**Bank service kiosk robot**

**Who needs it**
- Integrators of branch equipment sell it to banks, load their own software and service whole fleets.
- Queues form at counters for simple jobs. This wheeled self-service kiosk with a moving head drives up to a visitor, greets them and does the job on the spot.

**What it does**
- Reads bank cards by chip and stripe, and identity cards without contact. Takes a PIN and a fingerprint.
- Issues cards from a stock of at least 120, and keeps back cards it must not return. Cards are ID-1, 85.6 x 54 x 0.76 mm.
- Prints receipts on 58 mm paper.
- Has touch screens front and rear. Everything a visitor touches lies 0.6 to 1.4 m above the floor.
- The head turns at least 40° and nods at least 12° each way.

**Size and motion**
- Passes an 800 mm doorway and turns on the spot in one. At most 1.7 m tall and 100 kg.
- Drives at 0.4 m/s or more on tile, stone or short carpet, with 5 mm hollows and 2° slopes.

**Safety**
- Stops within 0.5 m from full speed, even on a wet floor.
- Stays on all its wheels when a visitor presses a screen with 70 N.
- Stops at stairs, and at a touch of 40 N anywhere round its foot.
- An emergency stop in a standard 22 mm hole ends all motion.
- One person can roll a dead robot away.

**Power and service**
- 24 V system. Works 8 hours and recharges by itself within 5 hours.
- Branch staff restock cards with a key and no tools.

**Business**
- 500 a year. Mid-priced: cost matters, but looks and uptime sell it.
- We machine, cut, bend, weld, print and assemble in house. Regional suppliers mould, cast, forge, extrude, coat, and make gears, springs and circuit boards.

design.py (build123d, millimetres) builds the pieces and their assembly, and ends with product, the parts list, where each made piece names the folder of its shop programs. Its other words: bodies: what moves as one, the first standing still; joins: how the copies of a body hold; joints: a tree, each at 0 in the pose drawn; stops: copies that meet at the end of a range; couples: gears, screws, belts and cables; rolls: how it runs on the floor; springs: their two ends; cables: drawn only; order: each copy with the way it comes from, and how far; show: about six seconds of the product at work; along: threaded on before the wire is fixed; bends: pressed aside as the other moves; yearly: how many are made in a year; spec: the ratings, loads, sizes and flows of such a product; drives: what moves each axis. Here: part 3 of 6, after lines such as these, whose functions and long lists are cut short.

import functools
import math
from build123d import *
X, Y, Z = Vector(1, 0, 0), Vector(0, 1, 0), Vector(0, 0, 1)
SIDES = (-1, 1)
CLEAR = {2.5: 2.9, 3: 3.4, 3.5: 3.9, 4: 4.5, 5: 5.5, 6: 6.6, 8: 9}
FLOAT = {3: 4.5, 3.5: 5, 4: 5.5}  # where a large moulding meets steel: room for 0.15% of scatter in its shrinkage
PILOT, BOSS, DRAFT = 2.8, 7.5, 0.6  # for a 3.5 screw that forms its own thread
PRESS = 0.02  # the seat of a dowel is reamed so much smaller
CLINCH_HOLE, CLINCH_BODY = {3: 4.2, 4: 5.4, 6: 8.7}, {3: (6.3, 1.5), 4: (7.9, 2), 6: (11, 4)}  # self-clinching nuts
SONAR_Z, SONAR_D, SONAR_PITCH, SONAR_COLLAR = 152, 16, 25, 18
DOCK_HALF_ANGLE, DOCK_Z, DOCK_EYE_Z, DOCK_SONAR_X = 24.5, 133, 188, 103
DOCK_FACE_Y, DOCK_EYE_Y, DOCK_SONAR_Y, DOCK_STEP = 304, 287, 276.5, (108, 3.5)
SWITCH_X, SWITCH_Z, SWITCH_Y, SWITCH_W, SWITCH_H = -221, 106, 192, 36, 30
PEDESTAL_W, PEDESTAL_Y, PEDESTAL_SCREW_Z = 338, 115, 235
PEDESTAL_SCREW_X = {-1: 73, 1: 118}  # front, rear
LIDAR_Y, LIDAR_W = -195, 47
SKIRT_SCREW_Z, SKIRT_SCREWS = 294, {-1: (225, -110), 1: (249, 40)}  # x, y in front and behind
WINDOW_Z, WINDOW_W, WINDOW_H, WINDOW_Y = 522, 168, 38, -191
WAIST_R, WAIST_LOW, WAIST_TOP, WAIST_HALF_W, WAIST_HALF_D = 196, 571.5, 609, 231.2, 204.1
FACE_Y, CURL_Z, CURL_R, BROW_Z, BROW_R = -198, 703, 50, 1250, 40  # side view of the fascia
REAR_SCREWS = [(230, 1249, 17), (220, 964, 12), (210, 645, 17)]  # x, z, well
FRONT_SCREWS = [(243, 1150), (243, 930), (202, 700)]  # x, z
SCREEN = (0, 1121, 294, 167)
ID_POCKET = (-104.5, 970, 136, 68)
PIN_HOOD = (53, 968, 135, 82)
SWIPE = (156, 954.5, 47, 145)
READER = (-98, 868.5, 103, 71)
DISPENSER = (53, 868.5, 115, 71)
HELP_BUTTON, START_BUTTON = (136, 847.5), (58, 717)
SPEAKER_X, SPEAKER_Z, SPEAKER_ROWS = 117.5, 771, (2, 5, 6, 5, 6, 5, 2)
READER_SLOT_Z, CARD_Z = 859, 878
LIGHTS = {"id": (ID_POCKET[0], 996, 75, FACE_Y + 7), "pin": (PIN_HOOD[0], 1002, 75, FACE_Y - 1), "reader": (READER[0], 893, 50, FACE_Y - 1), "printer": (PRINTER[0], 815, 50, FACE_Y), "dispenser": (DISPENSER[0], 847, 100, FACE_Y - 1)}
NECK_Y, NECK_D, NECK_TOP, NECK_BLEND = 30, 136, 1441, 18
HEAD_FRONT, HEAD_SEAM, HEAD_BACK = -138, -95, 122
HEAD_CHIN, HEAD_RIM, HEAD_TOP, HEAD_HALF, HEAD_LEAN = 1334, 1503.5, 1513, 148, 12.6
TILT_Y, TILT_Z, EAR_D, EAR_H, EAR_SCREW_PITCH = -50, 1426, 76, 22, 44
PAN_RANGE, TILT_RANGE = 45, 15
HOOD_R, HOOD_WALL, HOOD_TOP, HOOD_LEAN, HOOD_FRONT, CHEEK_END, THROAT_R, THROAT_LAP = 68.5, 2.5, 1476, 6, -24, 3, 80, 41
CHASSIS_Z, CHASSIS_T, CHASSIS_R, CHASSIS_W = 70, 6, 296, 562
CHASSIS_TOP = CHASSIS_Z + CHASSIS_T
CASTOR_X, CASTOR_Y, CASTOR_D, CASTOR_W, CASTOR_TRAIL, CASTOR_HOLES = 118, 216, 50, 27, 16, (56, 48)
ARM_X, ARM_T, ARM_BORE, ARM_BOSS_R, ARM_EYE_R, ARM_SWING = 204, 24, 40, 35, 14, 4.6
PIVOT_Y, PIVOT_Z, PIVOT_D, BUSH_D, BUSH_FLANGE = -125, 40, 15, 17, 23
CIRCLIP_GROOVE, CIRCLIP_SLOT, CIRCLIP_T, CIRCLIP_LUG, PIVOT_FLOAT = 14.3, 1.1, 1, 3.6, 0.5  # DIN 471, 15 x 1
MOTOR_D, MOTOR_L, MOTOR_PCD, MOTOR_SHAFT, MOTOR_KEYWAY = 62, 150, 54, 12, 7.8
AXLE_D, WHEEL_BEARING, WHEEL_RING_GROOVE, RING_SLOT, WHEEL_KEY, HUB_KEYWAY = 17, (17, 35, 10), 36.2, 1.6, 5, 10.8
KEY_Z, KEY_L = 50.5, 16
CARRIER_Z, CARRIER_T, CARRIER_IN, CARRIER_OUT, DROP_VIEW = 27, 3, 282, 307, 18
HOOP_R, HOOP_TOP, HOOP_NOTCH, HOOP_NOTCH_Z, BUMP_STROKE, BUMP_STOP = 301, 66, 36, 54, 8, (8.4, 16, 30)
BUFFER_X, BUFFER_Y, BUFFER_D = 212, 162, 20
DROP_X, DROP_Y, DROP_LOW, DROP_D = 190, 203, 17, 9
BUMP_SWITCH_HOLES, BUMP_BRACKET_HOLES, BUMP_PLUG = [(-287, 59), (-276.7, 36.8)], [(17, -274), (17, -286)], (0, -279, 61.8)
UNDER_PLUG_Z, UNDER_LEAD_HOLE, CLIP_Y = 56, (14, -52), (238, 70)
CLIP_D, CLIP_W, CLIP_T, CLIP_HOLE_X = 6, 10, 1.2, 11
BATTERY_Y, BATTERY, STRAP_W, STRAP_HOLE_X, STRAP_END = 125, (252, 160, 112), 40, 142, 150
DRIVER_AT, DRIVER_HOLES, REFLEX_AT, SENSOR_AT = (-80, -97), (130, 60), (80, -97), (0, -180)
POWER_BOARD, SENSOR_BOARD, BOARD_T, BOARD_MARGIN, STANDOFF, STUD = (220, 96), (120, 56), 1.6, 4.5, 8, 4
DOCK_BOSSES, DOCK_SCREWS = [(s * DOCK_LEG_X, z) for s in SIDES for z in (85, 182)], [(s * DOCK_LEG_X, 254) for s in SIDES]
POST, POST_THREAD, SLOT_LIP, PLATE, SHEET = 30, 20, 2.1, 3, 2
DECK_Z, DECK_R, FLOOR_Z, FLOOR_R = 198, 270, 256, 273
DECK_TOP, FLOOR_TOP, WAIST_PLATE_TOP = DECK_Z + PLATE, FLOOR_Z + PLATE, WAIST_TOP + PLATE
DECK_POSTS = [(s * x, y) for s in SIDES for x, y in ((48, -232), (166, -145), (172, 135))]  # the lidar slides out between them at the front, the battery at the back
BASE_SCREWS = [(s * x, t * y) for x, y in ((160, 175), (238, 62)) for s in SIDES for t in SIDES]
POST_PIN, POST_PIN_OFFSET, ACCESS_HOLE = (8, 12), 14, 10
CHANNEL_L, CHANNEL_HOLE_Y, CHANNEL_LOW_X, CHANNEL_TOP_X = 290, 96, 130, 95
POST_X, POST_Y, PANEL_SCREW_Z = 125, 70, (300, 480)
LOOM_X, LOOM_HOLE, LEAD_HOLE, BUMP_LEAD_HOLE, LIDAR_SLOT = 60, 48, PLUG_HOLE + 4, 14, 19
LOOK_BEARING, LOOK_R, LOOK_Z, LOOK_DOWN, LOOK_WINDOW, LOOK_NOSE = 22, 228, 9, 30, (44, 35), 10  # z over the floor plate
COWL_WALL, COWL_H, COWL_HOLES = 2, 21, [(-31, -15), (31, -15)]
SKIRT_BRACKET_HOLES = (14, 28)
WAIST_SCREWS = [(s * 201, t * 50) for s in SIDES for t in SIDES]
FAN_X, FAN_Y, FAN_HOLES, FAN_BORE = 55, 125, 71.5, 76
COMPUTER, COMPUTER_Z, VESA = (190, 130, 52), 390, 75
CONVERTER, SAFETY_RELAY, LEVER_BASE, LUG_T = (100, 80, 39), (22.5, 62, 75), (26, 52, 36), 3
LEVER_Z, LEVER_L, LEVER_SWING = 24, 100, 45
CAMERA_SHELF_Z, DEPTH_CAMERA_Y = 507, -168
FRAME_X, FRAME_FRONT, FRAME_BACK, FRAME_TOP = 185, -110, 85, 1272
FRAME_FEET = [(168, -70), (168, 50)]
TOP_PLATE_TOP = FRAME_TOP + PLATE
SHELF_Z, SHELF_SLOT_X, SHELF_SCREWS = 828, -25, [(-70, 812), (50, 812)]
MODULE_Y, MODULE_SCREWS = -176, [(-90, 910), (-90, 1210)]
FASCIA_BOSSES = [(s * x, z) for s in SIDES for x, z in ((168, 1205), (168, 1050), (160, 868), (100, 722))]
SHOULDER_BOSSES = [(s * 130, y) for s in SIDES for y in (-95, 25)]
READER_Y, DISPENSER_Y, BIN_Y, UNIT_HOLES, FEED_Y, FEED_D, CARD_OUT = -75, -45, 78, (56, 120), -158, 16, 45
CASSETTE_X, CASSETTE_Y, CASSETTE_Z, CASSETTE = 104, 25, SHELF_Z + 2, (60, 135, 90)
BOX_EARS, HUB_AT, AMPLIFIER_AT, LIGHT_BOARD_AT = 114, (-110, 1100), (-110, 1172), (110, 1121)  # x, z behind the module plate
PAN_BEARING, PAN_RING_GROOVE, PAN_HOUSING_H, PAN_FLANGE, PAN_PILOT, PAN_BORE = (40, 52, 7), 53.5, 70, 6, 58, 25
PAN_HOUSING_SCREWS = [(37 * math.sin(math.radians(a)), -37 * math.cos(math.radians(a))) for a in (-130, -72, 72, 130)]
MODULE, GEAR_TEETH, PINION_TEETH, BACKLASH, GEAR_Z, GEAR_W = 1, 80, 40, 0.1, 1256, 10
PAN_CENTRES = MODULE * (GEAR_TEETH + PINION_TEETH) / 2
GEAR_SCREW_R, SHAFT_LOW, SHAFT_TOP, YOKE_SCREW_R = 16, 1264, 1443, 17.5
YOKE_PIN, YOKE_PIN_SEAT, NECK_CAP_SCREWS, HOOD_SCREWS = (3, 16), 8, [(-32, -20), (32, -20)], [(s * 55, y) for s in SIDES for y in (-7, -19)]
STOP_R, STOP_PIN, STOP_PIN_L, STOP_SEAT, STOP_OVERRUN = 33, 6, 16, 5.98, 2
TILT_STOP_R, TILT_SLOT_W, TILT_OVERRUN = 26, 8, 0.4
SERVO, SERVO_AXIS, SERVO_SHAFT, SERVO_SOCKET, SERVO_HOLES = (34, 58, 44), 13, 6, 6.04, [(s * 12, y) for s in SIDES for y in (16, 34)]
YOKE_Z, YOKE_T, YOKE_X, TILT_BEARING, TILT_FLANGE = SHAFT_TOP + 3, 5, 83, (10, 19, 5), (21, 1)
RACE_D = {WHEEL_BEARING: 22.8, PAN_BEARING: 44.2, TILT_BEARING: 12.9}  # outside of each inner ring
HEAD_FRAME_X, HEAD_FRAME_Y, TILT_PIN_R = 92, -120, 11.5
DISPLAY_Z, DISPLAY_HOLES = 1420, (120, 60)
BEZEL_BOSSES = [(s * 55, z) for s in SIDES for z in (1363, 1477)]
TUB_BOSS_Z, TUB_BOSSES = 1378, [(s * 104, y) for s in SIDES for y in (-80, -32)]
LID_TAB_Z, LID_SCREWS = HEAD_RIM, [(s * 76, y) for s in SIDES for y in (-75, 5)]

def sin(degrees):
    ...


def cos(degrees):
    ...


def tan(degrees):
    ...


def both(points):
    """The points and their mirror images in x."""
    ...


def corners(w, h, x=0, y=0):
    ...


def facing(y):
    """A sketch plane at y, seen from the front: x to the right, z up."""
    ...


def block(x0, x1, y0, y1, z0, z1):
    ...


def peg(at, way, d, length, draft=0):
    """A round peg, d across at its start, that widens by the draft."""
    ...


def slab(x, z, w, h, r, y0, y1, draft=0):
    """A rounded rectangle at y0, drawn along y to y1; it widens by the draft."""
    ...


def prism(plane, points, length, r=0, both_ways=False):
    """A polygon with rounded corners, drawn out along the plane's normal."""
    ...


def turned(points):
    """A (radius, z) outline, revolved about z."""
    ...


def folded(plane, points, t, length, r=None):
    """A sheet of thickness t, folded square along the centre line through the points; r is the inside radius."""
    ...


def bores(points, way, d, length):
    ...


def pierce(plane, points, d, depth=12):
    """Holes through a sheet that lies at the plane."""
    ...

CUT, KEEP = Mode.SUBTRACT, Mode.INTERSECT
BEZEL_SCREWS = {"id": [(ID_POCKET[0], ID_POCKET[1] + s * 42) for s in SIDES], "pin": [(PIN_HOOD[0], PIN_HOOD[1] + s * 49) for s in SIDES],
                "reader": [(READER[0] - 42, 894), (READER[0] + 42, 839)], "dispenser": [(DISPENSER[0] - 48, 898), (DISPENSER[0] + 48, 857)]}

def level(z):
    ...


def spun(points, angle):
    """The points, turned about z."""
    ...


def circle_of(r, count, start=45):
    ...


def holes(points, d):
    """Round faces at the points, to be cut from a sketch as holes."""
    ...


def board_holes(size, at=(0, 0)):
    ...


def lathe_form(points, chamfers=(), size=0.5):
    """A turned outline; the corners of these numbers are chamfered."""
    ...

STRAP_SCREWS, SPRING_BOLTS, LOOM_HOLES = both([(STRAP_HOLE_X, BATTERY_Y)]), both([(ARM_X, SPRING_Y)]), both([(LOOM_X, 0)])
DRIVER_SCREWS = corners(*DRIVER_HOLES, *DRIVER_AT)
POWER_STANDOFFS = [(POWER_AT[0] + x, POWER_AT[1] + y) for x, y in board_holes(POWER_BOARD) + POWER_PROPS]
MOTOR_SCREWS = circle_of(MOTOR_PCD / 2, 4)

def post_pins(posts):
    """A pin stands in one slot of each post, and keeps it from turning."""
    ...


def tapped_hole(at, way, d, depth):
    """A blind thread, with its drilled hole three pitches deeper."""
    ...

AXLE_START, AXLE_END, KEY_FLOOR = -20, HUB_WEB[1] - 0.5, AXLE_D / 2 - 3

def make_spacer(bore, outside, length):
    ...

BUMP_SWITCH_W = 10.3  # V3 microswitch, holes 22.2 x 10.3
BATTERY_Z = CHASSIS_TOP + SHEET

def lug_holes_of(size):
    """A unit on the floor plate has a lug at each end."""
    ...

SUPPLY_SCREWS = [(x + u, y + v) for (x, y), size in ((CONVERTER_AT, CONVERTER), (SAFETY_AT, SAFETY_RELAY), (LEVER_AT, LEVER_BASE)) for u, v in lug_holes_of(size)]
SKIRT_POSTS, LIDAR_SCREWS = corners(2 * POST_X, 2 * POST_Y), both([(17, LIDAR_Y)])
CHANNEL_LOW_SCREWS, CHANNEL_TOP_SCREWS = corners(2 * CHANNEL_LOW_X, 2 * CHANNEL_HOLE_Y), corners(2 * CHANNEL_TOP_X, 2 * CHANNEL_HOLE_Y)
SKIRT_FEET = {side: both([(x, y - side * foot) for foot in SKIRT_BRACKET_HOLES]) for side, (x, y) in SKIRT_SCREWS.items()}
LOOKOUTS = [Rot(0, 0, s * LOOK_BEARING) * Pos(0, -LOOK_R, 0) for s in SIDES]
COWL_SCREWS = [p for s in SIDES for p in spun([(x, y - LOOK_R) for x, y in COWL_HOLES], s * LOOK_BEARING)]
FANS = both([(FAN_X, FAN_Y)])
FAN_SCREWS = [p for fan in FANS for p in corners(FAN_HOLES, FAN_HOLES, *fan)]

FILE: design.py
def make_deck():
    with BuildPart() as deck:
        with BuildSketch(level(DECK_Z)) as outline:
            Circle(DECK_R)
            SlotCenterPoint((0, -DECK_R), (0, LIDAR_Y), LIDAR_SLOT, mode=CUT)  # the lidar's socket slides out forward
            fillet(outline.vertices().group_by(Axis.Y)[0], 3)
            for points, d in ((DECK_POSTS, CLEAR[8]), (BASE_SCREWS, 3), (DOCK_SCREWS, CLEAR[4]), (CHANNEL_LOW_SCREWS, CLEAR[6]), (LIDAR_SCREWS, CLEAR[3]), (LOOM_HOLES, LOOM_HOLE),
                              (both([(205, 0), (85, -170), (80, 180)]), 90), (STRAP_SCREWS, ACCESS_HOLE)):
                add(holes(points, d), mode=CUT)
        extrude(amount=PLATE)
    return deck.part


def make_pedestal_channel():
    y, low, top = PEDESTAL_Y - PLATE / 2, DECK_TOP + PLATE / 2, FLOOR_Z - PLATE / 2
    with BuildPart() as channel:
        add(folded(Plane.YZ.offset(-CHANNEL_L / 2), [(y - 28, low), (y, low), (y, top), (y - 28, top)], PLATE, CHANNEL_L))
        add(pierce(level(low), CHANNEL_LOW_SCREWS, CLINCH_HOLE[6]) + pierce(level(top), CHANNEL_TOP_SCREWS, CLINCH_HOLE[6]), mode=CUT)
        add(pierce(facing(y), both([(x, PEDESTAL_SCREW_Z) for x in PEDESTAL_SCREW_X.values()]), CLINCH_HOLE[6]), mode=CUT)
    return channel.part


def make_floor_plate():
    """With a half of the skirt off, a straight driver reaches the screws of base, dock panel and battery through it."""
    with BuildPart() as floor:
        with BuildSketch(level(FLOOR_Z)):
            Circle(FLOOR_R)
            with Locations(*LOOKOUTS), Locations((0, -LOOK_WINDOW[1] / 2)):
                RectangleRounded(*LOOK_WINDOW, 3, mode=CUT)
            for points, d in ((SKIRT_POSTS, CLEAR[8]), (CHANNEL_TOP_SCREWS, CLEAR[6]), (SKIRT_FEET[-1] + SKIRT_FEET[1] + POWER_STANDOFFS + SUPPLY_SCREWS + COWL_SCREWS, 3), (LOOM_HOLES, LOOM_HOLE),
                              (post_pins(SKIRT_POSTS), POST_PIN[0] - PRESS), (BASE_SCREWS + DOCK_SCREWS + STRAP_SCREWS, ACCESS_HOLE)):
                add(holes(points, d), mode=CUT)
        extrude(amount=PLATE)
    return floor.part


LOOK_SEAT = Plane((0, 0, LOOK_Z), X, (0, cos(LOOK_DOWN), sin(LOOK_DOWN))).offset(COWL_WALL)  # z points away from the floor that is seen

def cowl_body(w=0):
    """A roof over a window of the floor plate, whose back is square to the sensor's aim; grown by w from its inside."""
    back, half, lean = LOOK_Z * tan(LOOK_DOWN), LOOK_WINDOW[0] / 2 + w, 2 * COWL_H * tan(2)
    with BuildPart() as body:
        with BuildSketch(Plane.YZ) as section:
            Polygon((-LOOK_WINDOW[1], 0), (back, 0), (back - COWL_H * tan(LOOK_DOWN), COWL_H), align=None)
            fillet(section.vertices().sort_by(Axis.Y)[-1], 1)
            if w:
                offset(amount=w, kind=Kind.INTERSECTION)
        extrude(amount=half, both=True)
        add(prism(Plane.XZ, [(-half, 0), (half, 0), (half - lean, 2 * COWL_H), (lean - half, 2 * COWL_H)], 60, both_ways=True), mode=KEEP)
    return body.part


def make_sensor_cowl(drilled=True):
    with BuildPart() as cowl:
        add(cowl_body(COWL_WALL))
        with BuildSketch():
            with Locations((0, COWL_HOLES[0][1])):
                RectangleRounded(LOOK_WINDOW[0] + 8, LOOK_WINDOW[1] + 14, 2)
                SlotCenterToCenter(2 * COWL_HOLES[1][0], 10)
        extrude(amount=COWL_WALL)
        add([cowl_body(), *pierce(Plane.XY, COWL_HOLES, CLEAR[3])], mode=CUT)
        if drilled:
            add(pierce(LOOK_SEAT, [(0, 0)], LOOK_NOSE + 0.2, 3 * COWL_WALL), mode=CUT)
    return cowl.part


def make_skirt_bracket(hole):
    y, z = -SHEET / 2, FLOOR_TOP + SHEET / 2
    with BuildPart() as bracket:
        add(folded(Plane.YZ.offset(-8), [(-SKIRT_BRACKET_HOLES[1] - 7, z), (y, z), (y, SKIRT_SCREW_Z + 7)], SHEET, 16))
        add(pierce(level(z), [(0, -foot) for foot in SKIRT_BRACKET_HOLES], CLEAR[3]) + pierce(facing(y), [(0, SKIRT_SCREW_Z)], hole), mode=CUT)
    return bracket.part


def make_front_skirt_bracket():
    return make_skirt_bracket(FLOAT[3.5])


def make_rear_skirt_bracket():
    return make_skirt_bracket(CLINCH_HOLE[4])


PANEL_Y = POST_Y + POST / 2
PANEL_SCREWS, COMPUTER_SCREWS = both([(POST_X, z) for z in PANEL_SCREW_Z]), corners(VESA, VESA, 0, COMPUTER_Z)
SHELF_UNIT_SCREWS = both([(47.5, -DEPTH_CAMERA_Y)])


def make_equipment_panel():
    """It carries a computer on its face, and the depth camera or the router on its shelf."""
    y, z = PANEL_Y + SHEET / 2, CAMERA_SHELF_Z - SHEET / 2
    with BuildPart() as panel:
        add(slab(0, sum(PANEL_SCREW_Z) / 2, 2 * POST_X + POST, PANEL_SCREW_Z[1] - PANEL_SCREW_Z[0] + 30, 5, PANEL_Y, PANEL_Y + SHEET))
        add(folded(Plane.YZ.offset(-70), [(y, COMPUTER_Z), (y, z), (180, z)], SHEET, 140))
        add(slab(0, 290, 200, 60, 8, y - 5, y + 5), mode=CUT)  # the cables pass here
        add(pierce(facing(y), PANEL_SCREWS, CLEAR[6]) + pierce(facing(y), COMPUTER_SCREWS, CLEAR[4]) + pierce(level(z), SHELF_UNIT_SCREWS, CLEAR[4]), mode=CUT)
    return panel.part


def make_waist_plate():
    """The fans blow up through grilles at the back; what doesn't leave at the collar comes down the cool front shell and through two holes."""
    with BuildPart() as plate:
        with BuildSketch(level(WAIST_TOP)):
            SlotOverall(430, 380)
            for points, d in ((SKIRT_POSTS, CLEAR[8]), (WAIST_SCREWS, FLOAT[3.5]), (both(FRAME_FEET), CLINCH_HOLE[6]), (FAN_SCREWS, CLINCH_HOLE[4]), (LOOM_HOLES, LOOM_HOLE),
                              (both([(FAN_X, -FAN_Y)]), FAN_BORE)):
                add(holes(points, d), mode=CUT)
            for offset in range(-30, 31, 10):
                with Locations(*((x, y + offset) for x, y in FANS)):
                    SlotOverall(round(math.sqrt(FAN_BORE ** 2 - 4 * offset ** 2)), 7, mode=CUT)
        extrude(amount=PLATE)
    return plate.part


def make_right_frame():
    x, front, back = FRAME_X - SHEET / 2, FRAME_FRONT + SHEET / 2, FRAME_BACK - SHEET / 2
    low, top = WAIST_PLATE_TOP + SHEET / 2, FRAME_TOP - SHEET / 2
    start, end = low + 7, top - 7
    edges = {front: [(202, start), (212, 700), (248.5, 915), (248.5, 1165), (206, end)], back: [(217, start), (227, 960), (237, 1235), (237, end)]}
    with BuildPart() as frame:
        add(folded(level(start), [(260, front), (x, front), (x, back), (260, back)], SHEET, end - start))
        add([prism(facing(y), [(edge[0][0], 600), *edge, (edge[-1][0], 1300), (270, 1300), (270, 600)], 3, both_ways=True) for y, edge in edges.items()], mode=CUT)
        add(folded(facing(back - 7), [(x - 29, low), (x, low), (x, top), (x - 29, top)], SHEET, back - front - 14))
        add([prism(Plane.YZ.offset(x), [(-65, z0), (45, z0), (45, z1), (-65, z1)], 3, 12, True) for z0, z1 in ((650, 780), (850, 1030), (1060, 1235))], mode=CUT)
        add(pierce(level(low), FRAME_FEET, CLEAR[6]) + pierce(level(top), FRAME_FEET, CLINCH_HOLE[6]) + pierce(Plane.YZ.offset(x), SHELF_SCREWS + MODULE_SCREWS, CLEAR[6]), mode=CUT)
        add(pierce(facing(front), FRONT_SCREWS, FLOAT[3.5]) + pierce(facing(back), [p[:2] for p in REAR_SCREWS], CLINCH_HOLE[4]), mode=CUT)
        add(pierce(facing(back), FRONT_SCREWS[-1:], 11), mode=CUT)  # for the driver
    return frame.part


def make_left_frame():
    with BuildPart() as frame:
        add(mirror(make_right_frame(), Plane.YZ, Mode.PRIVATE))
    return frame.part


READER_SCREWS, DISPENSER_SCREWS = corners(*UNIT_HOLES, READER[0], READER_Y), corners(*UNIT_HOLES, DISPENSER[0], DISPENSER_Y)
BIN_SCREWS = [(READER[0], BIN_Y + s * 18) for s in SIDES]
INNER_X = FRAME_X - 1.5 * SHEET  # the middle of a flange that lies inside the side frame


def make_card_shelf():
    z = SHELF_Z - SHEET / 2
    with BuildPart() as shelf:
        add(folded(facing(125), [(-INNER_X, z - 26), (-INNER_X, z), (INNER_X, z), (INNER_X, z - 26)], SHEET, 290))
        with BuildSketch(level(SHELF_Z)):
            with Locations((SHELF_SLOT_X, -20)):
                RectangleRounded(54, 200, 12)  # the cables pass here
        extrude(amount=-SHEET, mode=CUT)
        add(pierce(level(z), READER_SCREWS + DISPENSER_SCREWS, CLEAR[4]) + pierce(level(z), BIN_SCREWS, CLINCH_HOLE[4]) + pierce(Plane.YZ, SHELF_SCREWS, CLINCH_HOLE[6], 2 * FRAME_X), mode=CUT)
    return shelf.part


def make_reject_bin():
    """Cards that the reader keeps drop in here, behind the left door."""
    x, z, back = READER[0], SHELF_Z + SHEET / 2, BIN_Y + 46
    with BuildPart() as tray:
        add(folded(facing(back - 5), [(x - 39, z + 40), (x - 39, z), (x + 39, z), (x + 39, z + 40)], SHEET, 88))
        add(folded(Plane.YZ.offset(x - 34), [(BIN_Y, z), (back, z), (back, z + 20)], SHEET, 68))
        add(pierce(level(z), BIN_SCREWS, CLEAR[4]), mode=CUT)
    return tray.part


SCREEN_SCREWS = corners(VESA, VESA, *SCREEN[:2])
BOX_SCREWS = [(x + s * BOX_EARS / 2, z) for x, z in (HUB_AT, AMPLIFIER_AT) for s in SIDES]
BEZEL_FEET = [p for group in BEZEL_SCREWS.values() for p in group]
MODULE_BOSSES = FASCIA_BOSSES + BEZEL_FEET
LEAD_HOLES = [HELP_BUTTON, SWIPE[:2], (READER[0], LIGHTS["reader"][1]), (SHELF_SLOT_X, LIGHTS["dispenser"][1]), *both([(SPEAKER_X, SPEAKER_Z)])]


def make_module_plate():
    y, low, top = MODULE_Y + SHEET / 2, 890, 1225
    windows = [(ID_POCKET[0], 969, 102, 65), (PIN_HOOD[0], 970, 136, 77), (READER[0], READER_SLOT_Z, 70, 18), (DISPENSER[0], CARD_Z, 70, 18), (-2, 740, 156, 164), (*SCREEN[:2], 44, 30)]
    with BuildPart() as plate:
        add(folded(level(low), [(-INNER_X, -80), (-INNER_X, y), (INNER_X, y), (INNER_X, -80)], SHEET, top - low))
        add(prism(facing(MODULE_Y + SHEET), [(-112, 708), (112, 708), (150, 770), (172, 850), (172, low + 9), (-172, low + 9), (-172, 850), (-150, 770)], SHEET, 6))
        add([slab(*window, 4, y - 3, y + 3) for window in windows], mode=CUT)
        for points, d in ((FASCIA_BOSSES, FLOAT[3.5]), (BEZEL_FEET, CLEAR[3.5]), (SCREEN_SCREWS, CLEAR[4]), (BOX_SCREWS + board_holes(SENSOR_BOARD, LIGHT_BOARD_AT), CLINCH_HOLE[3]), (LEAD_HOLES, LEAD_HOLE)):
            add(pierce(facing(y), points, d), mode=CUT)
        add(pierce(Plane.YZ, MODULE_SCREWS, CLINCH_HOLE[6], 2 * FRAME_X), mode=CUT)
    return plate.part


# ---------------------------------------------------------------- pan and tilt
PAN_SERVO_Y = NECK_Y + PAN_CENTRES
PAN_SERVO_SCREWS = [(x, PAN_SERVO_Y + y) for x, y in SERVO_HOLES]
PAN_BEARINGS = (TOP_PLATE_TOP, TOP_PLATE_TOP + PAN_HOUSING_H - PAN_BEARING[2])
PAN_SHOULDER = TOP_PLATE_TOP + PAN_HOUSING_H
GEAR_SCREWS, YOKE_SCREWS = circle_of(GEAR_SCREW_R, 4), circle_of(YOKE_SCREW_R, 4)
YOKE_PINS = circle_of(YOKE_SCREW_R, 2, 0)


def on_neck(points):
    return [(x, y + NECK_Y) for x, y in points]


def make_top_plate():
    half = PAN_RANGE + STOP_OVERRUN + math.degrees(math.asin(STOP_PIN / 2 / STOP_R))
    arc = on_neck(spun([(0, -STOP_R - 4)], a)[0] for a in (-half, 0, half))
    with BuildPart() as plate:
        with BuildSketch(level(FRAME_TOP)):
            with Locations((0, 9)):
                RectangleRounded(2 * FRAME_X, 266, 20)
            with BuildLine():  # the stop pin runs in this notch
                ThreePointArc(*arc)
                Polyline(arc[2], (0, NECK_Y), arc[0])
            make_face(mode=CUT)
            for points, d in ((both(FRAME_FEET), CLEAR[6]), (SHOULDER_BOSSES, FLOAT[3.5]), ([(0, NECK_Y)], PAN_PILOT + 0.2), (on_neck(PAN_HOUSING_SCREWS), CLINCH_HOLE[4]),
                              ([(0, PAN_SERVO_Y)], 19), (PAN_SERVO_SCREWS, CLEAR[3]), (both([(90, 80), (70, -60)]), 60)):
                add(holes(points, d), mode=CUT)
        extrude(amount=PLATE)
    return plate.part


def make_pan_housing():
    pilot, bore, ring, seat = PAN_PILOT / 2, PAN_BEARING[1] / 2, PAN_RING_GROOVE / 2, TOP_PLATE_TOP
    top = PAN_SHOULDER + 5
    with BuildPart() as housing:
        add(lathe_form([(24, FRAME_TOP), (pilot, FRAME_TOP), (pilot, seat), (43, seat), (43, seat + PAN_FLANGE), (30, seat + PAN_FLANGE), (30, top), (bore, top),
                        (bore, PAN_SHOULDER + RING_SLOT), (ring, PAN_SHOULDER + RING_SLOT), (ring, PAN_SHOULDER), (bore, PAN_SHOULDER), (bore, seat), (24, seat)], (1, 3, 4, 6, 7)))
        add(pierce(level(seat + 3), PAN_HOUSING_SCREWS, CLEAR[4]), mode=CUT)
    return housing.part


def make_pan_spacer():
    return make_spacer(PAN_BEARING[0] + 0.2, 44, PAN_BEARINGS[1] - PAN_BEARINGS[0] - PAN_BEARING[2])


def make_pan_sleeve():
    return make_spacer(48, PAN_BEARING[1] - 0.1, PAN_BEARINGS[1] - PAN_BEARINGS[0] - PAN_BEARING[2])


def make_pan_shaft():
    bore, seat, end = PAN_BORE / 2, PAN_BEARING[0] / 2 + 0.005, PAN_BEARING[0] / 2 - 0.03
    with BuildPart() as shaft:
        add(lathe_form([(bore, SHAFT_LOW), (end, SHAFT_LOW), (end, TOP_PLATE_TOP - 2), (seat, TOP_PLATE_TOP), (seat, PAN_SHOULDER), (22, PAN_SHOULDER), (22, SHAFT_TOP), (bore, SHAFT_TOP)], (0, 1, 6, 7)))
        add([tapped_hole((*p, SHAFT_LOW), Z, 3, 9) for p in GEAR_SCREWS] + [tapped_hole((*p, SHAFT_TOP), -Z, 4, 13) for p in YOKE_SCREWS], mode=CUT)
        add(bores([(*p, SHAFT_TOP) for p in YOKE_PINS], -Z, YOKE_PIN[0] - PRESS, YOKE_PIN_SEAT + 1), mode=CUT)
    return shaft.part


def tooth_gaps(teeth):
    """The gaps between involute teeth of 20 degrees, with a tooth on +x."""
    pitch = MODULE * teeth / 2
    involute = lambda r: (lambda a: math.tan(a) - a)(math.acos(min(pitch * cos(20) / r, 1)))
    half = lambda r: math.pi / 2 / teeth + BACKLASH / 2 / pitch + involute(r) - involute(pitch)
    left, right = ([Vector(r * math.cos(half(r)), s * r * math.sin(half(r))) for r in (pitch - 1.25 * MODULE, pitch, pitch + 1.1 * MODULE)] for s in SIDES)
    gap = Face(Wire([Edge.make_three_point_arc(*left), Edge.make_line(left[2], right[2]), Edge.make_three_point_arc(*right[::-1]), Edge.make_line(right[0], left[0])]))
    one = Solid.extrude(Pos(0, 0, GEAR_Z) * gap, Z * GEAR_W)
    return [one.moved(Rot(0, 0, (k + 0.5) * 360 / teeth)) for k in range(teeth)]


def make_pan_gear(plain=False):
    tip, top, bore, recess = MODULE * (GEAR_TEETH / 2 + 1), GEAR_Z + GEAR_W, PAN_BORE / 2, PAN_BEARING[0] / 2
    with BuildPart() as gear:
        add(lathe_form([(bore, GEAR_Z), (tip, GEAR_Z), (tip, top), (22, top), (22, TOP_PLATE_TOP), (recess, TOP_PLATE_TOP), (recess, SHAFT_LOW), (bore, SHAFT_LOW)], (0, 5)))
        if not plain:
            add(tooth_gaps(GEAR_TEETH) + pierce(level(GEAR_Z + 4), GEAR_SCREWS, CLEAR[3], 8) + pierce(level(GEAR_Z + 5), [(0, -STOP_R)], STOP_SEAT), mode=CUT)
    return gear.part


def hexagon(across, z0, z1):
    return prism(level(z0), circle_of(across / 2 / cos(30), 6, 0), z1 - z0)


def make_pan_pinion(plain=False):
    tip, top = MODULE * (PINION_TEETH / 2 + 1), GEAR_Z + GEAR_W
    with BuildPart() as pinion:
        add(lathe_form([(SERVO_SHAFT / 2, GEAR_Z), (tip, GEAR_Z), (tip, top), (7.5, top), (7.5, TOP_PLATE_TOP), (SERVO_SHAFT / 2, TOP_PLATE_TOP)], (4,)))
        if not plain:
            add([*tooth_gaps(PINION_TEETH), hexagon(SERVO_SOCKET, GEAR_Z, TOP_PLATE_TOP)], mode=CUT)
    return pinion.part


def make_neck_cap():
    with BuildPart() as cap:
        with BuildSketch(level(SHAFT_TOP)):
            Circle(HOOD_R - HOOD_WALL - 1)
            add(holes([(0, 0)], PAN_BORE - 1) + holes(YOKE_SCREWS, CLEAR[4]) + holes(YOKE_PINS, YOKE_PIN[0] + 0.1) + holes(NECK_CAP_SCREWS + HOOD_SCREWS, 3), mode=CUT)
        extrude(amount=PLATE)
    return cap.part


def throat_point(r, angle):
    """So many degrees ahead of straight under the tilt axis."""
    return TILT_Y - r * sin(angle), TILT_Z - r * cos(angle)


def hood_front(w=0):
    """The form of the hood's cheeks and throat, or what lies w inside it."""
    r, low, top = THROAT_R - w, TILT_Z - THROAT_R - 10, HOOD_TOP + w
    section = [(s * (HOOD_R - w + (z - YOKE_Z) * tan(DRAFT)), z) for s, z in ((-1, low), (1, low), (1, top), (-1, top))]
    with BuildPart() as body:
        with BuildSketch(Plane.YZ):
            with BuildLine():
                ThreePointArc(*(throat_point(r, angle) for angle in (90, 45, 0)))
                Polyline(throat_point(r, 0), (HEAD_BACK, TILT_Z - r), (HEAD_BACK, HEAD_TOP), (TILT_Y - r, HEAD_TOP), throat_point(r, 90))
            make_face()
        extrude(amount=HOOD_R + 1, both=True)
        add(prism(facing(NECK_Y), section, 180), mode=KEEP)
    return body.part


def hood_back(w=0):
    """It leans in, as the edge of the head's opening does when it rises."""
    with BuildPart() as body:
        for z in (SHAFT_TOP - w, HOOD_TOP + w):
            with BuildSketch(level(z)):
                with Locations((0, NECK_Y - HOOD_LEAN * (z - SHAFT_TOP) / (HOOD_TOP - SHAFT_TOP))):
                    Circle(HOOD_R - w - (z - SHAFT_TOP) * tan(DRAFT))
        loft(ruled=True)
        split(bisect_by=facing(NECK_Y), keep=Keep.BOTTOM)
    return body.part


def behind_cheeks(top):
    return prism(Plane.YZ, [(CHEEK_END - 2, HEAD_CHIN), (HEAD_BACK, HEAD_CHIN), (HEAD_BACK, top), (CHEEK_END + 2 * (top - SHAFT_TOP) / (SHAFT_TOP - HEAD_CHIN), top)], 110, both_ways=True)


def make_neck_hood():
    lip = throat_point(THROAT_R + 10, THROAT_LAP), throat_point(THROAT_R - 14, THROAT_LAP)
    window = [*lip, (HOOD_FRONT - 8, lip[1][1]), (HOOD_FRONT, lip[1][1] + 8), (HOOD_FRONT + 2, HEAD_TOP), (-150, HEAD_TOP), (-150, lip[0][1])]  # for yoke and servo
    lid = Plane((0, TILT_Y, TILT_Z), X, (0, sin(TILT_RANGE), cos(TILT_RANGE))).offset(HEAD_TOP - 4 - TILT_Z)
    with BuildPart() as hood:
        add([hood_front() - hood_front(HOOD_WALL), hood_back() - hood_back(HOOD_WALL)])
        add([prism(Plane.YZ, window, 80, both_ways=True), peg((0, NECK_Y, HEAD_CHIN), Z, NECK_D + 5, 20), behind_cheeks(SHAFT_TOP)], mode=CUT)
        split(bisect_by=lid, keep=Keep.BOTTOM)
        add([block(s * 50, s * (HOOD_R - 1), CHEEK_END + 2, NECK_Y - 1, YOKE_Z, YOKE_Z + HOOD_WALL) for s in SIDES])
        add(pierce(level(YOKE_Z), on_neck(HOOD_SCREWS), CLEAR[3]), mode=CUT)
    return hood.part


TILT_SERVO_SCREWS = [(TILT_Y + x, TILT_Z - y) for x, y in SERVO_HOLES]
TILT_STOP = (TILT_Y, TILT_Z - TILT_STOP_R)


def make_yoke():
    x, z, front, back = YOKE_X - YOKE_T / 2, YOKE_Z + YOKE_T / 2, TILT_Y - 20, TILT_Y + 20
    with BuildPart() as yoke:
        add(folded(facing(back), [(-x, TILT_Z - 45), (-x, z), (x, z), (x, TILT_Z - 45)], YOKE_T, back - front, 7))
        add(prism(level(YOKE_Z), [(-62, back - 12), (62, back - 12), (62, back + 4), (26, NECK_Y + 26), (-26, NECK_Y + 26), (-62, back + 4)], YOKE_T, 6))
        add(pierce(level(z), [(0, NECK_Y)], PAN_BORE - 3) + pierce(level(z), on_neck(YOKE_SCREWS), CLEAR[4]), mode=CUT)
        add(pierce(level(z), on_neck(YOKE_PINS), YOKE_PIN[0] + 0.1) + pierce(level(z), on_neck(NECK_CAP_SCREWS), CLEAR[3]), mode=CUT)
        add(pierce(Plane.YZ, [(TILT_Y, TILT_Z)], TILT_BEARING[1] - 0.01, 2 * YOKE_X) + pierce(Plane.YZ.offset(x), TILT_SERVO_SCREWS, CLEAR[3]), mode=CUT)
        add(pierce(Plane.YZ, [TILT_STOP], STOP_SEAT, 2 * YOKE_X), mode=CUT)
    return yoke.part


TILT_PIN_SCREWS = circle_of(TILT_PIN_R, 3, 90)
DISPLAY_SCREWS = corners(*DISPLAY_HOLES, 0, DISPLAY_Z)


def make_tilt_pin(plain=False):
    """Its flange lies on the head frame at z = 0; the servo's shaft drives its hexagon."""
    journal, bore, shoulder = TILT_BEARING[0] / 2 - 0.005, SERVO_SHAFT / 2, YOKE_X + TILT_FLANGE[1] - HEAD_FRAME_X
    end = YOKE_X - YOKE_T - HEAD_FRAME_X + 0.3
    with BuildPart() as pin:
        add(lathe_form([(bore, 3), (TILT_PIN_R + 4, 3), (TILT_PIN_R + 4, 0), (6.4, 0), (6.4, shoulder), (journal, shoulder), (journal, end), (bore, end)], (1, 6), 0.3))
        if not plain:
            add([hexagon(SERVO_SOCKET, end, 3), *pierce(level(1.5), TILT_PIN_SCREWS, CLEAR[3], 3)], mode=CUT)
    return pin.part


def make_head_frame():
    x, y, low, top = HEAD_FRAME_X - SHEET / 2, HEAD_FRAME_Y + SHEET / 2, TUB_BOSS_Z + SHEET / 2, LID_TAB_Z - SHEET / 2
    half = TILT_RANGE + TILT_OVERRUN - math.degrees((TILT_SLOT_W - STOP_PIN) / 2 / TILT_STOP_R)
    with BuildPart() as frame:
        add(folded(level(low + 8), [(-x, 15), (-x, y), (x, y), (x, 15)], SHEET, top - low - 16))
        add(prism(Plane.YZ, [(-24, low), (20, low), (20, 1482), (15, 1482), (-24, 1443)], 100, both_ways=True), mode=CUT)
        add(slab(0, 1400, 130, 92, 6, HEAD_FRAME_Y, HEAD_FRAME_Y + SHEET))
        for s in SIDES:
            add(folded(facing(-24), [(s * 111, low), (s * x, low), (s * x, TILT_Z)], SHEET, 66))
            add(folded(facing(15), [(s * x, 1484), (s * x, top), (s * 68, top)], SHEET, 100))
        add(slab(0, DISPLAY_Z, 90, 70, 8, y - 3, y + 3), mode=CUT)
        add(pierce(facing(y), BEZEL_BOSSES, CLEAR[3.5]) + pierce(facing(y), DISPLAY_SCREWS, CLEAR[3]) + pierce(level(low), TUB_BOSSES, CLEAR[3.5]) + pierce(level(top), LID_SCREWS, CLINCH_HOLE[3]), mode=CUT)
        add(pierce(Plane.YZ, [(TILT_Y, TILT_Z)], 13, 200) + pierce(Plane.YZ, [(TILT_Y + u, TILT_Z + v) for u, v in TILT_PIN_SCREWS], CLINCH_HOLE[3], 200), mode=CUT)
        add(pierce(Plane.YZ.offset(x), TILT_SERVO_SCREWS, 6.5), mode=CUT)  # for the driver
        with BuildSketch(Plane.YZ):  # the yoke's stop pins meet the ends of these slots before lid or frame meets the hood
            with BuildLine(mode=Mode.PRIVATE):
                arc = CenterArc((TILT_Y, TILT_Z), TILT_STOP_R, 270 - half, 2 * half)
            SlotArc(arc, TILT_SLOT_W)
        extrude(amount=HEAD_FRAME_X, both=True, mode=CUT)
    return frame.part


# ---------------------------------------------------------------- standard parts
HEADS = {"ISO4762": {3: (5.5, 3), 4: (7, 4), 5: (8.5, 5), 6: (10, 6), 8: (13, 8)}, "ISO7380": {3: (5.7, 1.65), 4: (7.6, 2.2), 5: (9.5, 2.75), 6: (10.5, 3.3), 8: (14, 4.4)},
         "ISO4017": {8: (13, 5.3)}, "ISO7380-2": {3: (6.9, 1.65), 6: (13.6, 3.3)}, "TAPPING": {3.5: (6.6, 2.9)}, "countersunk": {2.5: (5, 1.3)}}


def screw_sizes(name):
    return name.split()[0], *(float(size) for size in name.split()[-1].lstrip("M").split("x"))


@functools.cache
def make_screw(name):
    kind, d, length = screw_sizes(name)
    r, (across, h) = d / 2, HEADS[kind][d]
    head = {"ISO4762": [(r, 0), (across / 2, 0), (across / 2, 0.9 * h), (across / 2 - 0.1 * h, h), (0, h)],
            "ISO4017": [(r, 0), (0, 0)], "countersunk": [(r, r - across / 2), (across / 2, 0), (0, 0)]}.get(kind, [(r, 0), (across / 2, 0), (across / 2, 0.25 * h), (0.4 * across, 0.7 * h), (0.26 * across, h), (0, h)])
    tip = [(0.1 * d, -length), (r, 0.8 * d - length)] if kind in ("TAPPING", "countersunk") else [(0.76 * r, -length), (r, 0.12 * d - length)]
    top = head[-1][1]
    with BuildPart() as screw:
        add(turned([(0, -length), *tip, *head]))
        if kind == "ISO4017":
            add(hexagon(across, 0, h))
        else:
            add(hexagon(0.6 * d, top - 0.6 * h, top), mode=CUT)
    return screw.part


@functools.cache
def make_ring(bore, outside, length):
    with BuildPart() as ring:
        add(turned([(bore / 2, 0), (outside / 2, 0), (outside / 2, length), (bore / 2, length)]))
    return ring.part


def make_inner_ring(size):
    return make_ring(size[0], RACE_D[size], size[2])


def make_outer_ring(size):
    return make_ring(RACE_D[size] + 0.4, size[1], size[2])


def make_flanged_ring():
    with BuildPart() as ring:
        add([make_outer_ring(TILT_BEARING), make_ring(TILT_BEARING[1] - 1, *TILT_FLANGE).moved(Pos(0, 0, TILT_BEARING[2] - TILT_FLANGE[1]))])
    return ring.part


@functools.cache
def make_nut(d, across, h):
    with BuildPart() as nut:
        add(hexagon(across, 0, h))
        Hole(d / 2)
    return nut.part


def make_clip(bore, outside, t, gap):
    with BuildPart() as clip:
        add(make_ring(bore, outside, t))
        add(block(0, outside, -gap / 2, gap / 2, 0, t), mode=CUT)
    return clip.part


def make_circlip():
    inner, lug = CIRCLIP_GROOVE / 2, CIRCLIP_LUG
    with BuildPart() as circlip:
        with BuildSketch():
            with Locations((0, 0.4)):
                Circle(inner + 1.8)
            Rectangle(10, inner + lug, align=(Align.CENTER, Align.MAX))
            Circle(inner + lug, mode=KEEP)
            Circle(inner, mode=CUT)
            Rectangle(3.3, 2 * inner, align=(Align.CENTER, Align.MAX), mode=CUT)
            add(holes(both([(3.3, -8.4)]), 1.7), mode=CUT)  # for the pliers
        extrude(amount=CIRCLIP_T)
    return circlip.part


def make_lead_clip():
    r = CLIP_D / 2 + CLIP_T
    with BuildPart() as clip:
        with BuildSketch(Plane.XZ):
            Rectangle(CLIP_HOLE_X + 5, 2 * CLIP_T, align=(Align.MIN, Align.MIN))
            with Locations((0, r)):
                Circle(r)
                Circle(CLIP_D / 2, mode=CUT)
        extrude(amount=CLIP_W / 2, both=True)
        add(pierce(Plane.XY, [(CLIP_HOLE_X, 0)], 4.4), mode=CUT)
    return clip.part


def make_bush():
    with BuildPart() as bush:
        add(lathe_form([(PIVOT_D / 2 + 0.02, 1), (BUSH_FLANGE / 2, 1), (BUSH_FLANGE / 2, 0), (BUSH_D / 2 + 0.02, 0), (BUSH_D / 2 + 0.02, -8), (PIVOT_D / 2 + 0.02, -8)], (4,)))
    return bush.part


def make_wheel_key():
    with BuildPart() as key:
        with BuildSketch(Plane((KEY_FLOOR, 0, KEY_Z), Z, X)):
            SlotOverall(KEY_L, WHEEL_KEY)
        extrude(amount=WHEEL_KEY)
    return key.part


def make_dowel(d, length):
    with BuildPart() as dowel:
        add(lathe_form([(0, 0), (d / 2, 0), (d / 2, length), (0, length)], (1, 2), d / 10))
    return dowel.part


def make_standoff():
    with BuildPart() as standoff:
        add([hexagon(5.5, 0, STANDOFF), peg((0, 0, 0), -Z, 3, STUD)])
        add(peg((0, 0, STANDOFF), -Z, 3, 6), mode=CUT)
    return standoff.part


def make_hammer_nut():
    """A sprung ball bears on the slot's floor, so that the nut stays where it is put."""
    with BuildPart() as nut:
        add(prism(Plane.YZ.offset(-6), [(-8, 0), (-8, -2.4), (-6.2, -4.2), (6.2, -4.2), (8, -2.4), (8, 0), (3.9, 0), (3.9, 1.6), (-3.9, 1.6), (-3.9, 0)], 18))
        Hole(3)
        with Locations((8, 0, -4.4)):
            Sphere(2.5)
    return nut.part


@functools.cache
def make_clinch_nut(d):
    shank, (across, h) = CLINCH_HOLE[d] / 2, CLINCH_BODY[d]
    with BuildPart() as nut:
        add(turned([(d / 2, -0.9), (shank, -0.9), (shank, 0), (across / 2, 0), (across / 2, h), (d / 2, h)]))
    return nut.part


def make_grommet(hole, sheet):
    # The lower lip is as wide as the upper one, and is squeezed through the hole; it is drawn as a barb
    r, bore, lip = hole / 2, hole / 2 - 2, 1.2
    with BuildPart() as grommet:
        add(lathe_form([(bore, lip), (r + 2, lip), (r + 2, 0), (r, 0), (r, -sheet), (r + 0.7, -sheet), (r - 0.3, -sheet - lip), (bore, -sheet - lip)], (1,)))
    return grommet.part


def make_buffer():
    h = CHASSIS_Z - CARRIER_Z - CARRIER_T
    with BuildPart() as buffer:
        add(peg((0, 0, 0), Z, BUFFER_D, h))
        add([peg((0, 0, 0), Z, 6, 8), peg((0, 0, h), -Z, 6, 8)], mode=CUT)
    return buffer.part


# ---------------------------------------------------------------- bought units
PLUG_L = 7


def plug(at, way, w=12, h=7):
    """A socket with its keyed plug; the cable leaves it PLUG_L from the face at."""
    way = Vector(way)
    with BuildPart() as part:
        add([block(-w / 2, w / 2, -h / 2, h / 2, -1, PLUG_L), block(-1, 1, 0, h / 2 + 1, -1, PLUG_L - 2)])
    return part.part.moved(Plane(at, Y if abs(way.X) > 0.5 else X, way).location)


def case(x0, x1, y0, y1, z0, z1, r=3):
    with BuildPart() as part:
        add(block(x0, x1, y0, y1, z0, z1))
        fillet(part.edges(), r)
    return part.part


MOTOR_FACE = -ARM_T
MOTOR_PLUGS = [(28.5, 0, MOTOR_FACE - 100), (22.5, 0, MOTOR_FACE - 143)]  # power; encoder and brake
RELEASE_NIPPLE = (38, 0, MOTOR_FACE - 125)  # the Bowden cable of the hand release ends here


def make_gearmotor():
    """Planetary gearbox, brushless motor, brake and encoder, one behind the other."""
    steps = [(MOTOR_D / 2, 0), (MOTOR_D / 2, 52), (28.5, 52), (28.5, 114), (26, 114), (26, 136), (22.5, 136), (22.5, MOTOR_L), (0, MOTOR_L)]
    with BuildPart() as motor:
        add(turned([(0, MOTOR_FACE + 3), (ARM_BORE / 2 - 0.02, MOTOR_FACE + 3), (ARM_BORE / 2 - 0.02, MOTOR_FACE), *((r, MOTOR_FACE - back) for r, back in steps)]))
        add([*(plug(Vector(p) - X, X) for p in MOTOR_PLUGS), peg(RELEASE_NIPPLE, -X, 9, 14)])
        add([peg((0, 0, MOTOR_FACE + 3), -Z, MOTOR_SHAFT + 0.1, 20), *bores([(*p, MOTOR_FACE) for p in MOTOR_SCREWS], -Z, 5, 10)], mode=CUT)
    return motor.part

def make_gearmotor_shaft():
    with BuildPart() as shaft:
        add(lathe_form([(0, MOTOR_FACE - 16.9), (MOTOR_SHAFT / 2 - 0.01, MOTOR_FACE - 16.9), (MOTOR_SHAFT / 2 - 0.01, -2), (0, -2)], (2,)))
        with BuildSketch(Plane((3.5, 0, -11), Z, X)):
            SlotOverall(16, 3.98)
        extrude(amount=4)
    return shaft.part


CASTOR_AXLE = (0, CASTOR_TRAIL, CASTOR_D / 2)


def make_castor_plate():
    with BuildPart() as plate:
        with BuildSketch(level(CHASSIS_Z)):
            RectangleRounded(CASTOR_HOLES[0] + 14, CASTOR_HOLES[1] + 14, 6)
            add(holes(corners(*CASTOR_HOLES), CLEAR[6]), mode=CUT)
        extrude(amount=-4)
        add(turned([(0, 66), (22, 66), (22, 62.05), (5, 62.05), (5, 54.9), (8, 54.9), (8, 53), (0, 53)]))  # race and king pin
    return plate.part


def make_castor_fork():
    half = CASTOR_W / 2 + 0.3
    with BuildPart() as fork:
        add(peg((0, 0, 55), Z, 46, 7))
        for side in SIDES:
            add(prism(Plane.YZ.offset(side * half), [(-15, 58), (15, 58), (CASTOR_TRAIL + 11, 22), (CASTOR_TRAIL - 2, 14)], side * 2.5, 4))
            add(hexagon(13, half + 2.5, half + 8).moved(Plane(CASTOR_AXLE, Z, X * side).location))  # the axle's head and nut
        add(peg(Vector(CASTOR_AXLE) - X * (half + 9), X, 8, 2 * half + 18))
        add(peg((0, 0, 50), Z, 10.1, 15), mode=CUT)
    return fork.part


def make_castor_wheel():
    with BuildPart() as wheel:
        with Locations(CASTOR_AXLE):
            Cylinder(CASTOR_D / 2, CASTOR_W, rotation=(0, 90, 0))
        fillet(wheel.edges().filter_by(GeomType.CIRCLE), 2.5)
        add(pierce(Plane.YZ, [CASTOR_AXLE[1:]], 8.1, CASTOR_W), mode=CUT)
    return wheel.part


REAR_BUMP_PLUG, DROP_PLUG, REAR_DROP_PLUG = (0, -273.9, UNDER_PLUG_Z), (0, 0, CHASSIS_TOP - 0.5), (DROP_D / 2 - 0.5, 0, UNDER_PLUG_Z)


def make_bump_switch(socket=BUMP_PLUG, way=Z):
    """Its leaf lever lies against the inside of the hoop."""
    half = BUMP_SWITCH_W / 2
    with BuildPart() as switch:
        add(block(-half, half, -289.8, REAR_BUMP_PLUG[1], 34, BUMP_PLUG[2]))
        add(prism(Plane.YZ, [(-289, 60), (-290.4, 60), (-HOOP_R + 0.05, 37), (-HOOP_R + 0.7, 37), (-290, 58)], 2, both_ways=True))
        add(plug(socket, way, 7, 5))
        add(pierce(Plane.YZ, BUMP_SWITCH_HOLES, 3.1), mode=CUT)
    return switch.part


def make_drop_sensor(low=DROP_LOW, socket=DROP_PLUG, way=Z):
    r, top = DROP_D / 2, DROP_PLUG[2]
    with BuildPart() as sensor:
        add([turned([(0, low), (r, low), (r, CHASSIS_Z), (5, CHASSIS_Z), (5, top), (0, top)]), hexagon(13, CHASSIS_Z - 3.5, CHASSIS_Z), plug(socket, way, 6, 4)])
    return sensor.part


LOOK_PLUG = (0, 0, 8)


def make_floor_sensor():
    with BuildPart() as sensor:
        add([case(-12, 12, -7, 7, 0, LOOK_PLUG[2], 1), peg((0, 0, 0), -Z, LOOK_NOSE, COWL_WALL), plug(LOOK_PLUG, Z, 8, 5)])
    return sensor.part


SONAR_BACK = -10


def make_sonar():
    with BuildPart() as sonar:
        add([block(-22.5, 22.5, -10, 10, SONAR_BACK, SONAR_BACK + BOARD_T), plug((0, 0, SONAR_BACK), -Z, 8, 5)])
        for d, front in ((SONAR_D, 3.6), (SONAR_COLLAR, 0)):  # the collars stop on the cover
            add(bores([(s * SONAR_PITCH / 2, 0, SONAR_BACK) for s in SIDES], Z, d, front - SONAR_BACK))
    return sonar.part


def make_status_lamps():
    with BuildPart() as lamps:
        add([block(-6, 6, -10, 10, SONAR_BACK, SONAR_BACK + BOARD_T), plug((0, 0, SONAR_BACK), -Z, 8, 5)])
        add(bores([(0, s * 6, SONAR_BACK) for s in SIDES], Z, 3.9, 4 - SONAR_BACK))
    return lamps.part


EYE_PLUG = (0, DOCK_EYE_Y - 18, DOCK_EYE_Z - 8.5)


def make_dock_eye():
    with BuildPart() as eye:
        add([peg((0, DOCK_EYE_Y - 0.5, DOCK_EYE_Z), -Y, 19, 22), peg((0, DOCK_EYE_Y - 3, DOCK_EYE_Z), -Y, 23, 2), plug(EYE_PLUG, -Z, 7, 4)])
    return eye.part


SWITCH_PLUG = (SWITCH_X, SWITCH_Y - 15, SWITCH_Z)


def make_main_switch():
    """A rocker switch for a cut-out of 22.2 x 19.2; two barbs snap behind the wall."""
    with BuildPart() as switch:
        add([block(-11, 11, -15, 0, -9.5, 9.5), block(-12.5, 12.5, 0, 2, -10.5, 10.5), plug((0, -15, 0), -Y)])
        add(prism(Plane.YZ, [(1, -7.5), (3, -7.5), (3.5, 0), (6, 7.5), (1, 7.5)], 9, both_ways=True))
        add([prism(Plane.XY, [(s * 10, -2.05), (s * 11.6, -2.05), (s * 10.5, -9), (s * 10, -9)], 3, both_ways=True) for s in SIDES])
    return switch.part


BATTERY_LINK, BATTERY_PLUG = both([(BATTERY[0] / 2, BATTERY_Y + 55, BATTERY_Z + 85)])  # near the back, where a hand pulls them before the pack comes out


def make_battery():
    w, d, h = BATTERY
    with BuildPart() as battery:
        add([case(-w / 2, w / 2, BATTERY_Y - d / 2, BATTERY_Y + d / 2, BATTERY_Z, BATTERY_Z + h, 4), plug(BATTERY_PLUG, X, 18, 10), plug(BATTERY_LINK, -X)])
    return battery.part


DRIVER_PLUGS = [(DRIVER_AT[0] - 49 + 14 * k, DRIVER_AT[1] + 30, CHASSIS_TOP + 34) for k in range(8)]  # four to the motors, CAN, power, safe torque off, quick stop


def make_motor_driver():
    x, y = DRIVER_AT
    with BuildPart() as driver:
        add([block(x - 70, x + 70, y - 42, y + 42, CHASSIS_TOP, CHASSIS_TOP + 3), case(x - 59, x + 59, y - 42, y + 42, CHASSIS_TOP, CHASSIS_TOP + 34, 2)])
        add([block(x - 51 + 10 * k, x - 49 + 10 * k, y - 38, y + 16, CHASSIS_TOP + 30, CHASSIS_TOP + 40) for k in range(11)] + [plug(p, Z) for p in DRIVER_PLUGS])
        add(pierce(level(CHASSIS_TOP), DRIVER_SCREWS, CLEAR[4]), mode=CUT)
    return driver.part


def make_lidar():
    with BuildPart() as lidar:
        with BuildSketch(level(DECK_TOP)):
            RectangleRounded(LIDAR_W, LIDAR_W, 4)
        extrude(amount=16)
        add([lathe_form([(0, 217), (21.5, 217), (16.5, 253), (0, 253)], (2,), 1), plug((0, 0, DECK_TOP), -Z, 10, 6)])
        add(bores([(x, 0, DECK_TOP) for x, _ in LIDAR_SCREWS], Z, 3, 7), mode=CUT)
    return lidar.part


COMPUTER_PLUGS = [(-77 + 22 * k, PANEL_Y + SHEET + 20, COMPUTER_Z - COMPUTER[1] / 2) for k in range(8)]


def make_computer():
    w, h, d = COMPUTER
    back = PANEL_Y + SHEET
    with BuildPart() as computer:
        add(case(-w / 2, w / 2, back, back + d - 10, COMPUTER_Z - h / 2, COMPUTER_Z + h / 2, 2))
        add([block(x - 1.5, x + 1.5, back + 30, back + d, COMPUTER_Z - h / 2 + 3, COMPUTER_Z + h / 2 - 3) for x in range(-88, 89, 11)] + [plug(p, -Z) for p in COMPUTER_PLUGS])
        add(bores([(x, back, z) for x, z in COMPUTER_SCREWS], Y, 4, 8), mode=CUT)
    return computer.part


CAMERA_PLUG, ROUTER_PLUGS = (0, -155, CAMERA_SHELF_Z + 15), [(x, 125, CAMERA_SHELF_Z + 14) for x in (-20, 20, 45)]


def make_depth_camera():
    with BuildPart() as camera:
        add([slab(0, CAMERA_SHELF_Z + 14.5, 124, 29, 8, -181, CAMERA_PLUG[1]), plug(CAMERA_PLUG, Y)])
        add(bores([(x, -181, WINDOW_Z) for x in (-47.5, -12, 22, 47.5)], Y, 10, 1), mode=CUT)
        add(bores([(x, -y, CAMERA_SHELF_Z) for x, y in SHELF_UNIT_SCREWS], Z, 4, 8), mode=CUT)
    return camera.part


def make_router():
    with BuildPart() as router:
        add([case(-62, 62, 125, 181, CAMERA_SHELF_Z, CAMERA_SHELF_Z + 26), *(plug(p, -Y) for p in ROUTER_PLUGS)])
        add(bores([(*p, CAMERA_SHELF_Z) for p in SHELF_UNIT_SCREWS], Z, 4, 8), mode=CUT)
    return router.part


CONVERTER_PLUGS = [(25, CONVERTER[1] / 2, 28)]
SAFETY_PLUGS = [(0, y, SAFETY_RELAY[2]) for y in range(-25, 26, 10)]  # stop button, reset, safe torque off, state, brake lever, power board
LEVER_PLUG, LEVER_NIPPLES = (-4, 19, LEVER_BASE[2]), [(s * 8.5, -LEVER_BASE[1] / 2 - 6, 14) for s in SIDES]


def make_floor_unit(size, plugs, way):
    w, length, h = size
    with BuildPart() as unit:
        add([block(-w / 2, w / 2, -length / 2, length / 2, 0, h), block(-w / 2, w / 2, -length / 2 - 10, length / 2 + 10, 0, LUG_T), *(plug(p, way) for p in plugs)])
        add(pierce(Plane.XY, lug_holes_of(size), CLEAR[3]), mode=CUT)
    return unit.part


def make_lever_base():
    with BuildPart() as base:
        add([make_floor_unit(LEVER_BASE, [LEVER_PLUG], Z), *bores(LEVER_NIPPLES, Y, 7, 7)])
        add(block(-3.1, 3.1, -23, 12, LEVER_Z - 10, LEVER_BASE[2]), mode=CUT)
        add(pierce(Plane.YZ, [(0, LEVER_Z)], 6, 10))
    return base.part


def make_brake_lever():
    """Pushed forward it pulls both brakes open and latches, so that the robot can be rolled away without power."""
    with BuildPart() as lever:
        with BuildSketch(Plane.YZ):
            SlotCenterPoint((0, LEVER_Z + LEVER_L / 2), (0, LEVER_Z), 12)
            add(holes([(0, LEVER_Z)], 6.1), mode=CUT)
        extrude(amount=3, both=True)
        with Locations((0, 0, LEVER_Z + LEVER_L)):
            Sphere(11)
    return lever.part


FAN_H, GUARD_H, FAN_PLUG = 25, 5, (0, -40, 15)


def make_fan():
    with BuildPart() as fan:
        with BuildSketch():
            RectangleRounded(80, 80, 4)
            add(holes([(0, 0)], FAN_BORE) + holes(corners(FAN_HOLES, FAN_HOLES), CLEAR[4]), mode=CUT)
        extrude(amount=FAN_H)
        add([peg((0, 0, 0), Z, 32, FAN_H - 2), block(-39, 39, -2, 2, 0, 2), block(-2, 2, -39, 39, 0, 2), plug(FAN_PLUG, -Y, 8, 5)])
        add([block(14, 36, -9, 9, -0.6, 0.6).moved(Rot(0, 0, k * 360 / 7) * Pos(0, 0, 13) * Rot(40, 0, 0)) for k in range(7)])
    return fan.part


def make_fan_guard():
    with BuildPart() as guard:
        with BuildSketch():
            RectangleRounded(80, 80, 4)
            add(holes([(0, 0)], FAN_BORE) + holes(corners(FAN_HOLES, FAN_HOLES), CLEAR[4]), mode=CUT)
        extrude(amount=GUARD_H)
        add([make_ring(d, d + 3, 2).moved(Pos(0, 0, GUARD_H - 2)) for d in (16, 31, 46, 61)] + [block(-39, 39, -1, 1, GUARD_H - 2, GUARD_H), block(-1, 1, -39, 39, GUARD_H - 2, GUARD_H)])
    return guard.part


UNIT_FRONT, UNIT_H = -168, 56
READER_PLUG, DISPENSER_PLUGS = (READER[0], -70, SHELF_Z + UNIT_H), [(DISPENSER[0] + x, -50, SHELF_Z + UNIT_H + 4) for x in (0, -22)]  # data, motors
CARD, CARD_FRONT = (54, 85.6, 0.76), -195  # ID-1
FEED_AT = (DISPENSER[0], FEED_Y, CARD_Z - CARD[2] / 2 - FEED_D / 2)


def make_card_reader():
    x, z = READER[0], READER_SLOT_Z
    with BuildPart() as reader:
        add([case(x - 40, x + 40, UNIT_FRONT, 28, SHELF_Z, READER_PLUG[2], 2), slab(x, z, 66, 12, 2, FACE_Y + 5, UNIT_FRONT + 3), plug(READER_PLUG, Z)])
        add([block(x - 27.5, x + 27.5, FACE_Y, 30, z - 0.8, z + 0.8), *bores([(*p, SHELF_Z) for p in READER_SCREWS], Z, 4, 8)], mode=CUT)
    return reader.part


def cassette_block(grow=0):
    w, length, h = CASSETTE
    return block(CASSETTE_X - w / 2 - grow, CASSETTE_X + w / 2 + grow, CASSETTE_Y, CASSETTE_Y + length, CASSETTE_Z - grow, CASSETTE_Z + h + grow)


def make_card_dispenser():
    """The cassette's bay lies beside the track, in line with the right door; the picker ahead of it hands each card across."""
    x, top, bay = DISPENSER[0], DISPENSER_PLUGS[0][2], CASSETTE[0] / 2 + 4
    with BuildPart() as dispenser:
        add([case(x - 45, x + 45, UNIT_FRONT - 1, 110, SHELF_Z, top, 2), slab(x, CARD_Z, 66, 12, 2, FACE_Y + 5, UNIT_FRONT + 3), *(plug(p, Z) for p in DISPENSER_PLUGS)])
        add(block(CASSETTE_X - bay, CASSETTE_X + bay, -30, 124, SHELF_Z, CASSETTE_Z + CASSETTE[2] + 4))
        add([cassette_block(0.1), block(x - 27.2, x + 27.2, FACE_Y, CARD_FRONT + CARD[1] + 0.1, CARD_Z - 0.45, CARD_Z + 0.45)], mode=CUT)
        add(pierce(Plane.YZ.offset(x), [FEED_AT[1:]], FEED_D + 1, 30.2) + pierce(Plane.YZ.offset(x), [FEED_AT[1:]], 5.1, 70) + bores([(*p, SHELF_Z) for p in DISPENSER_SCREWS], Z, 4, 8), mode=CUT)
    return dispenser.part
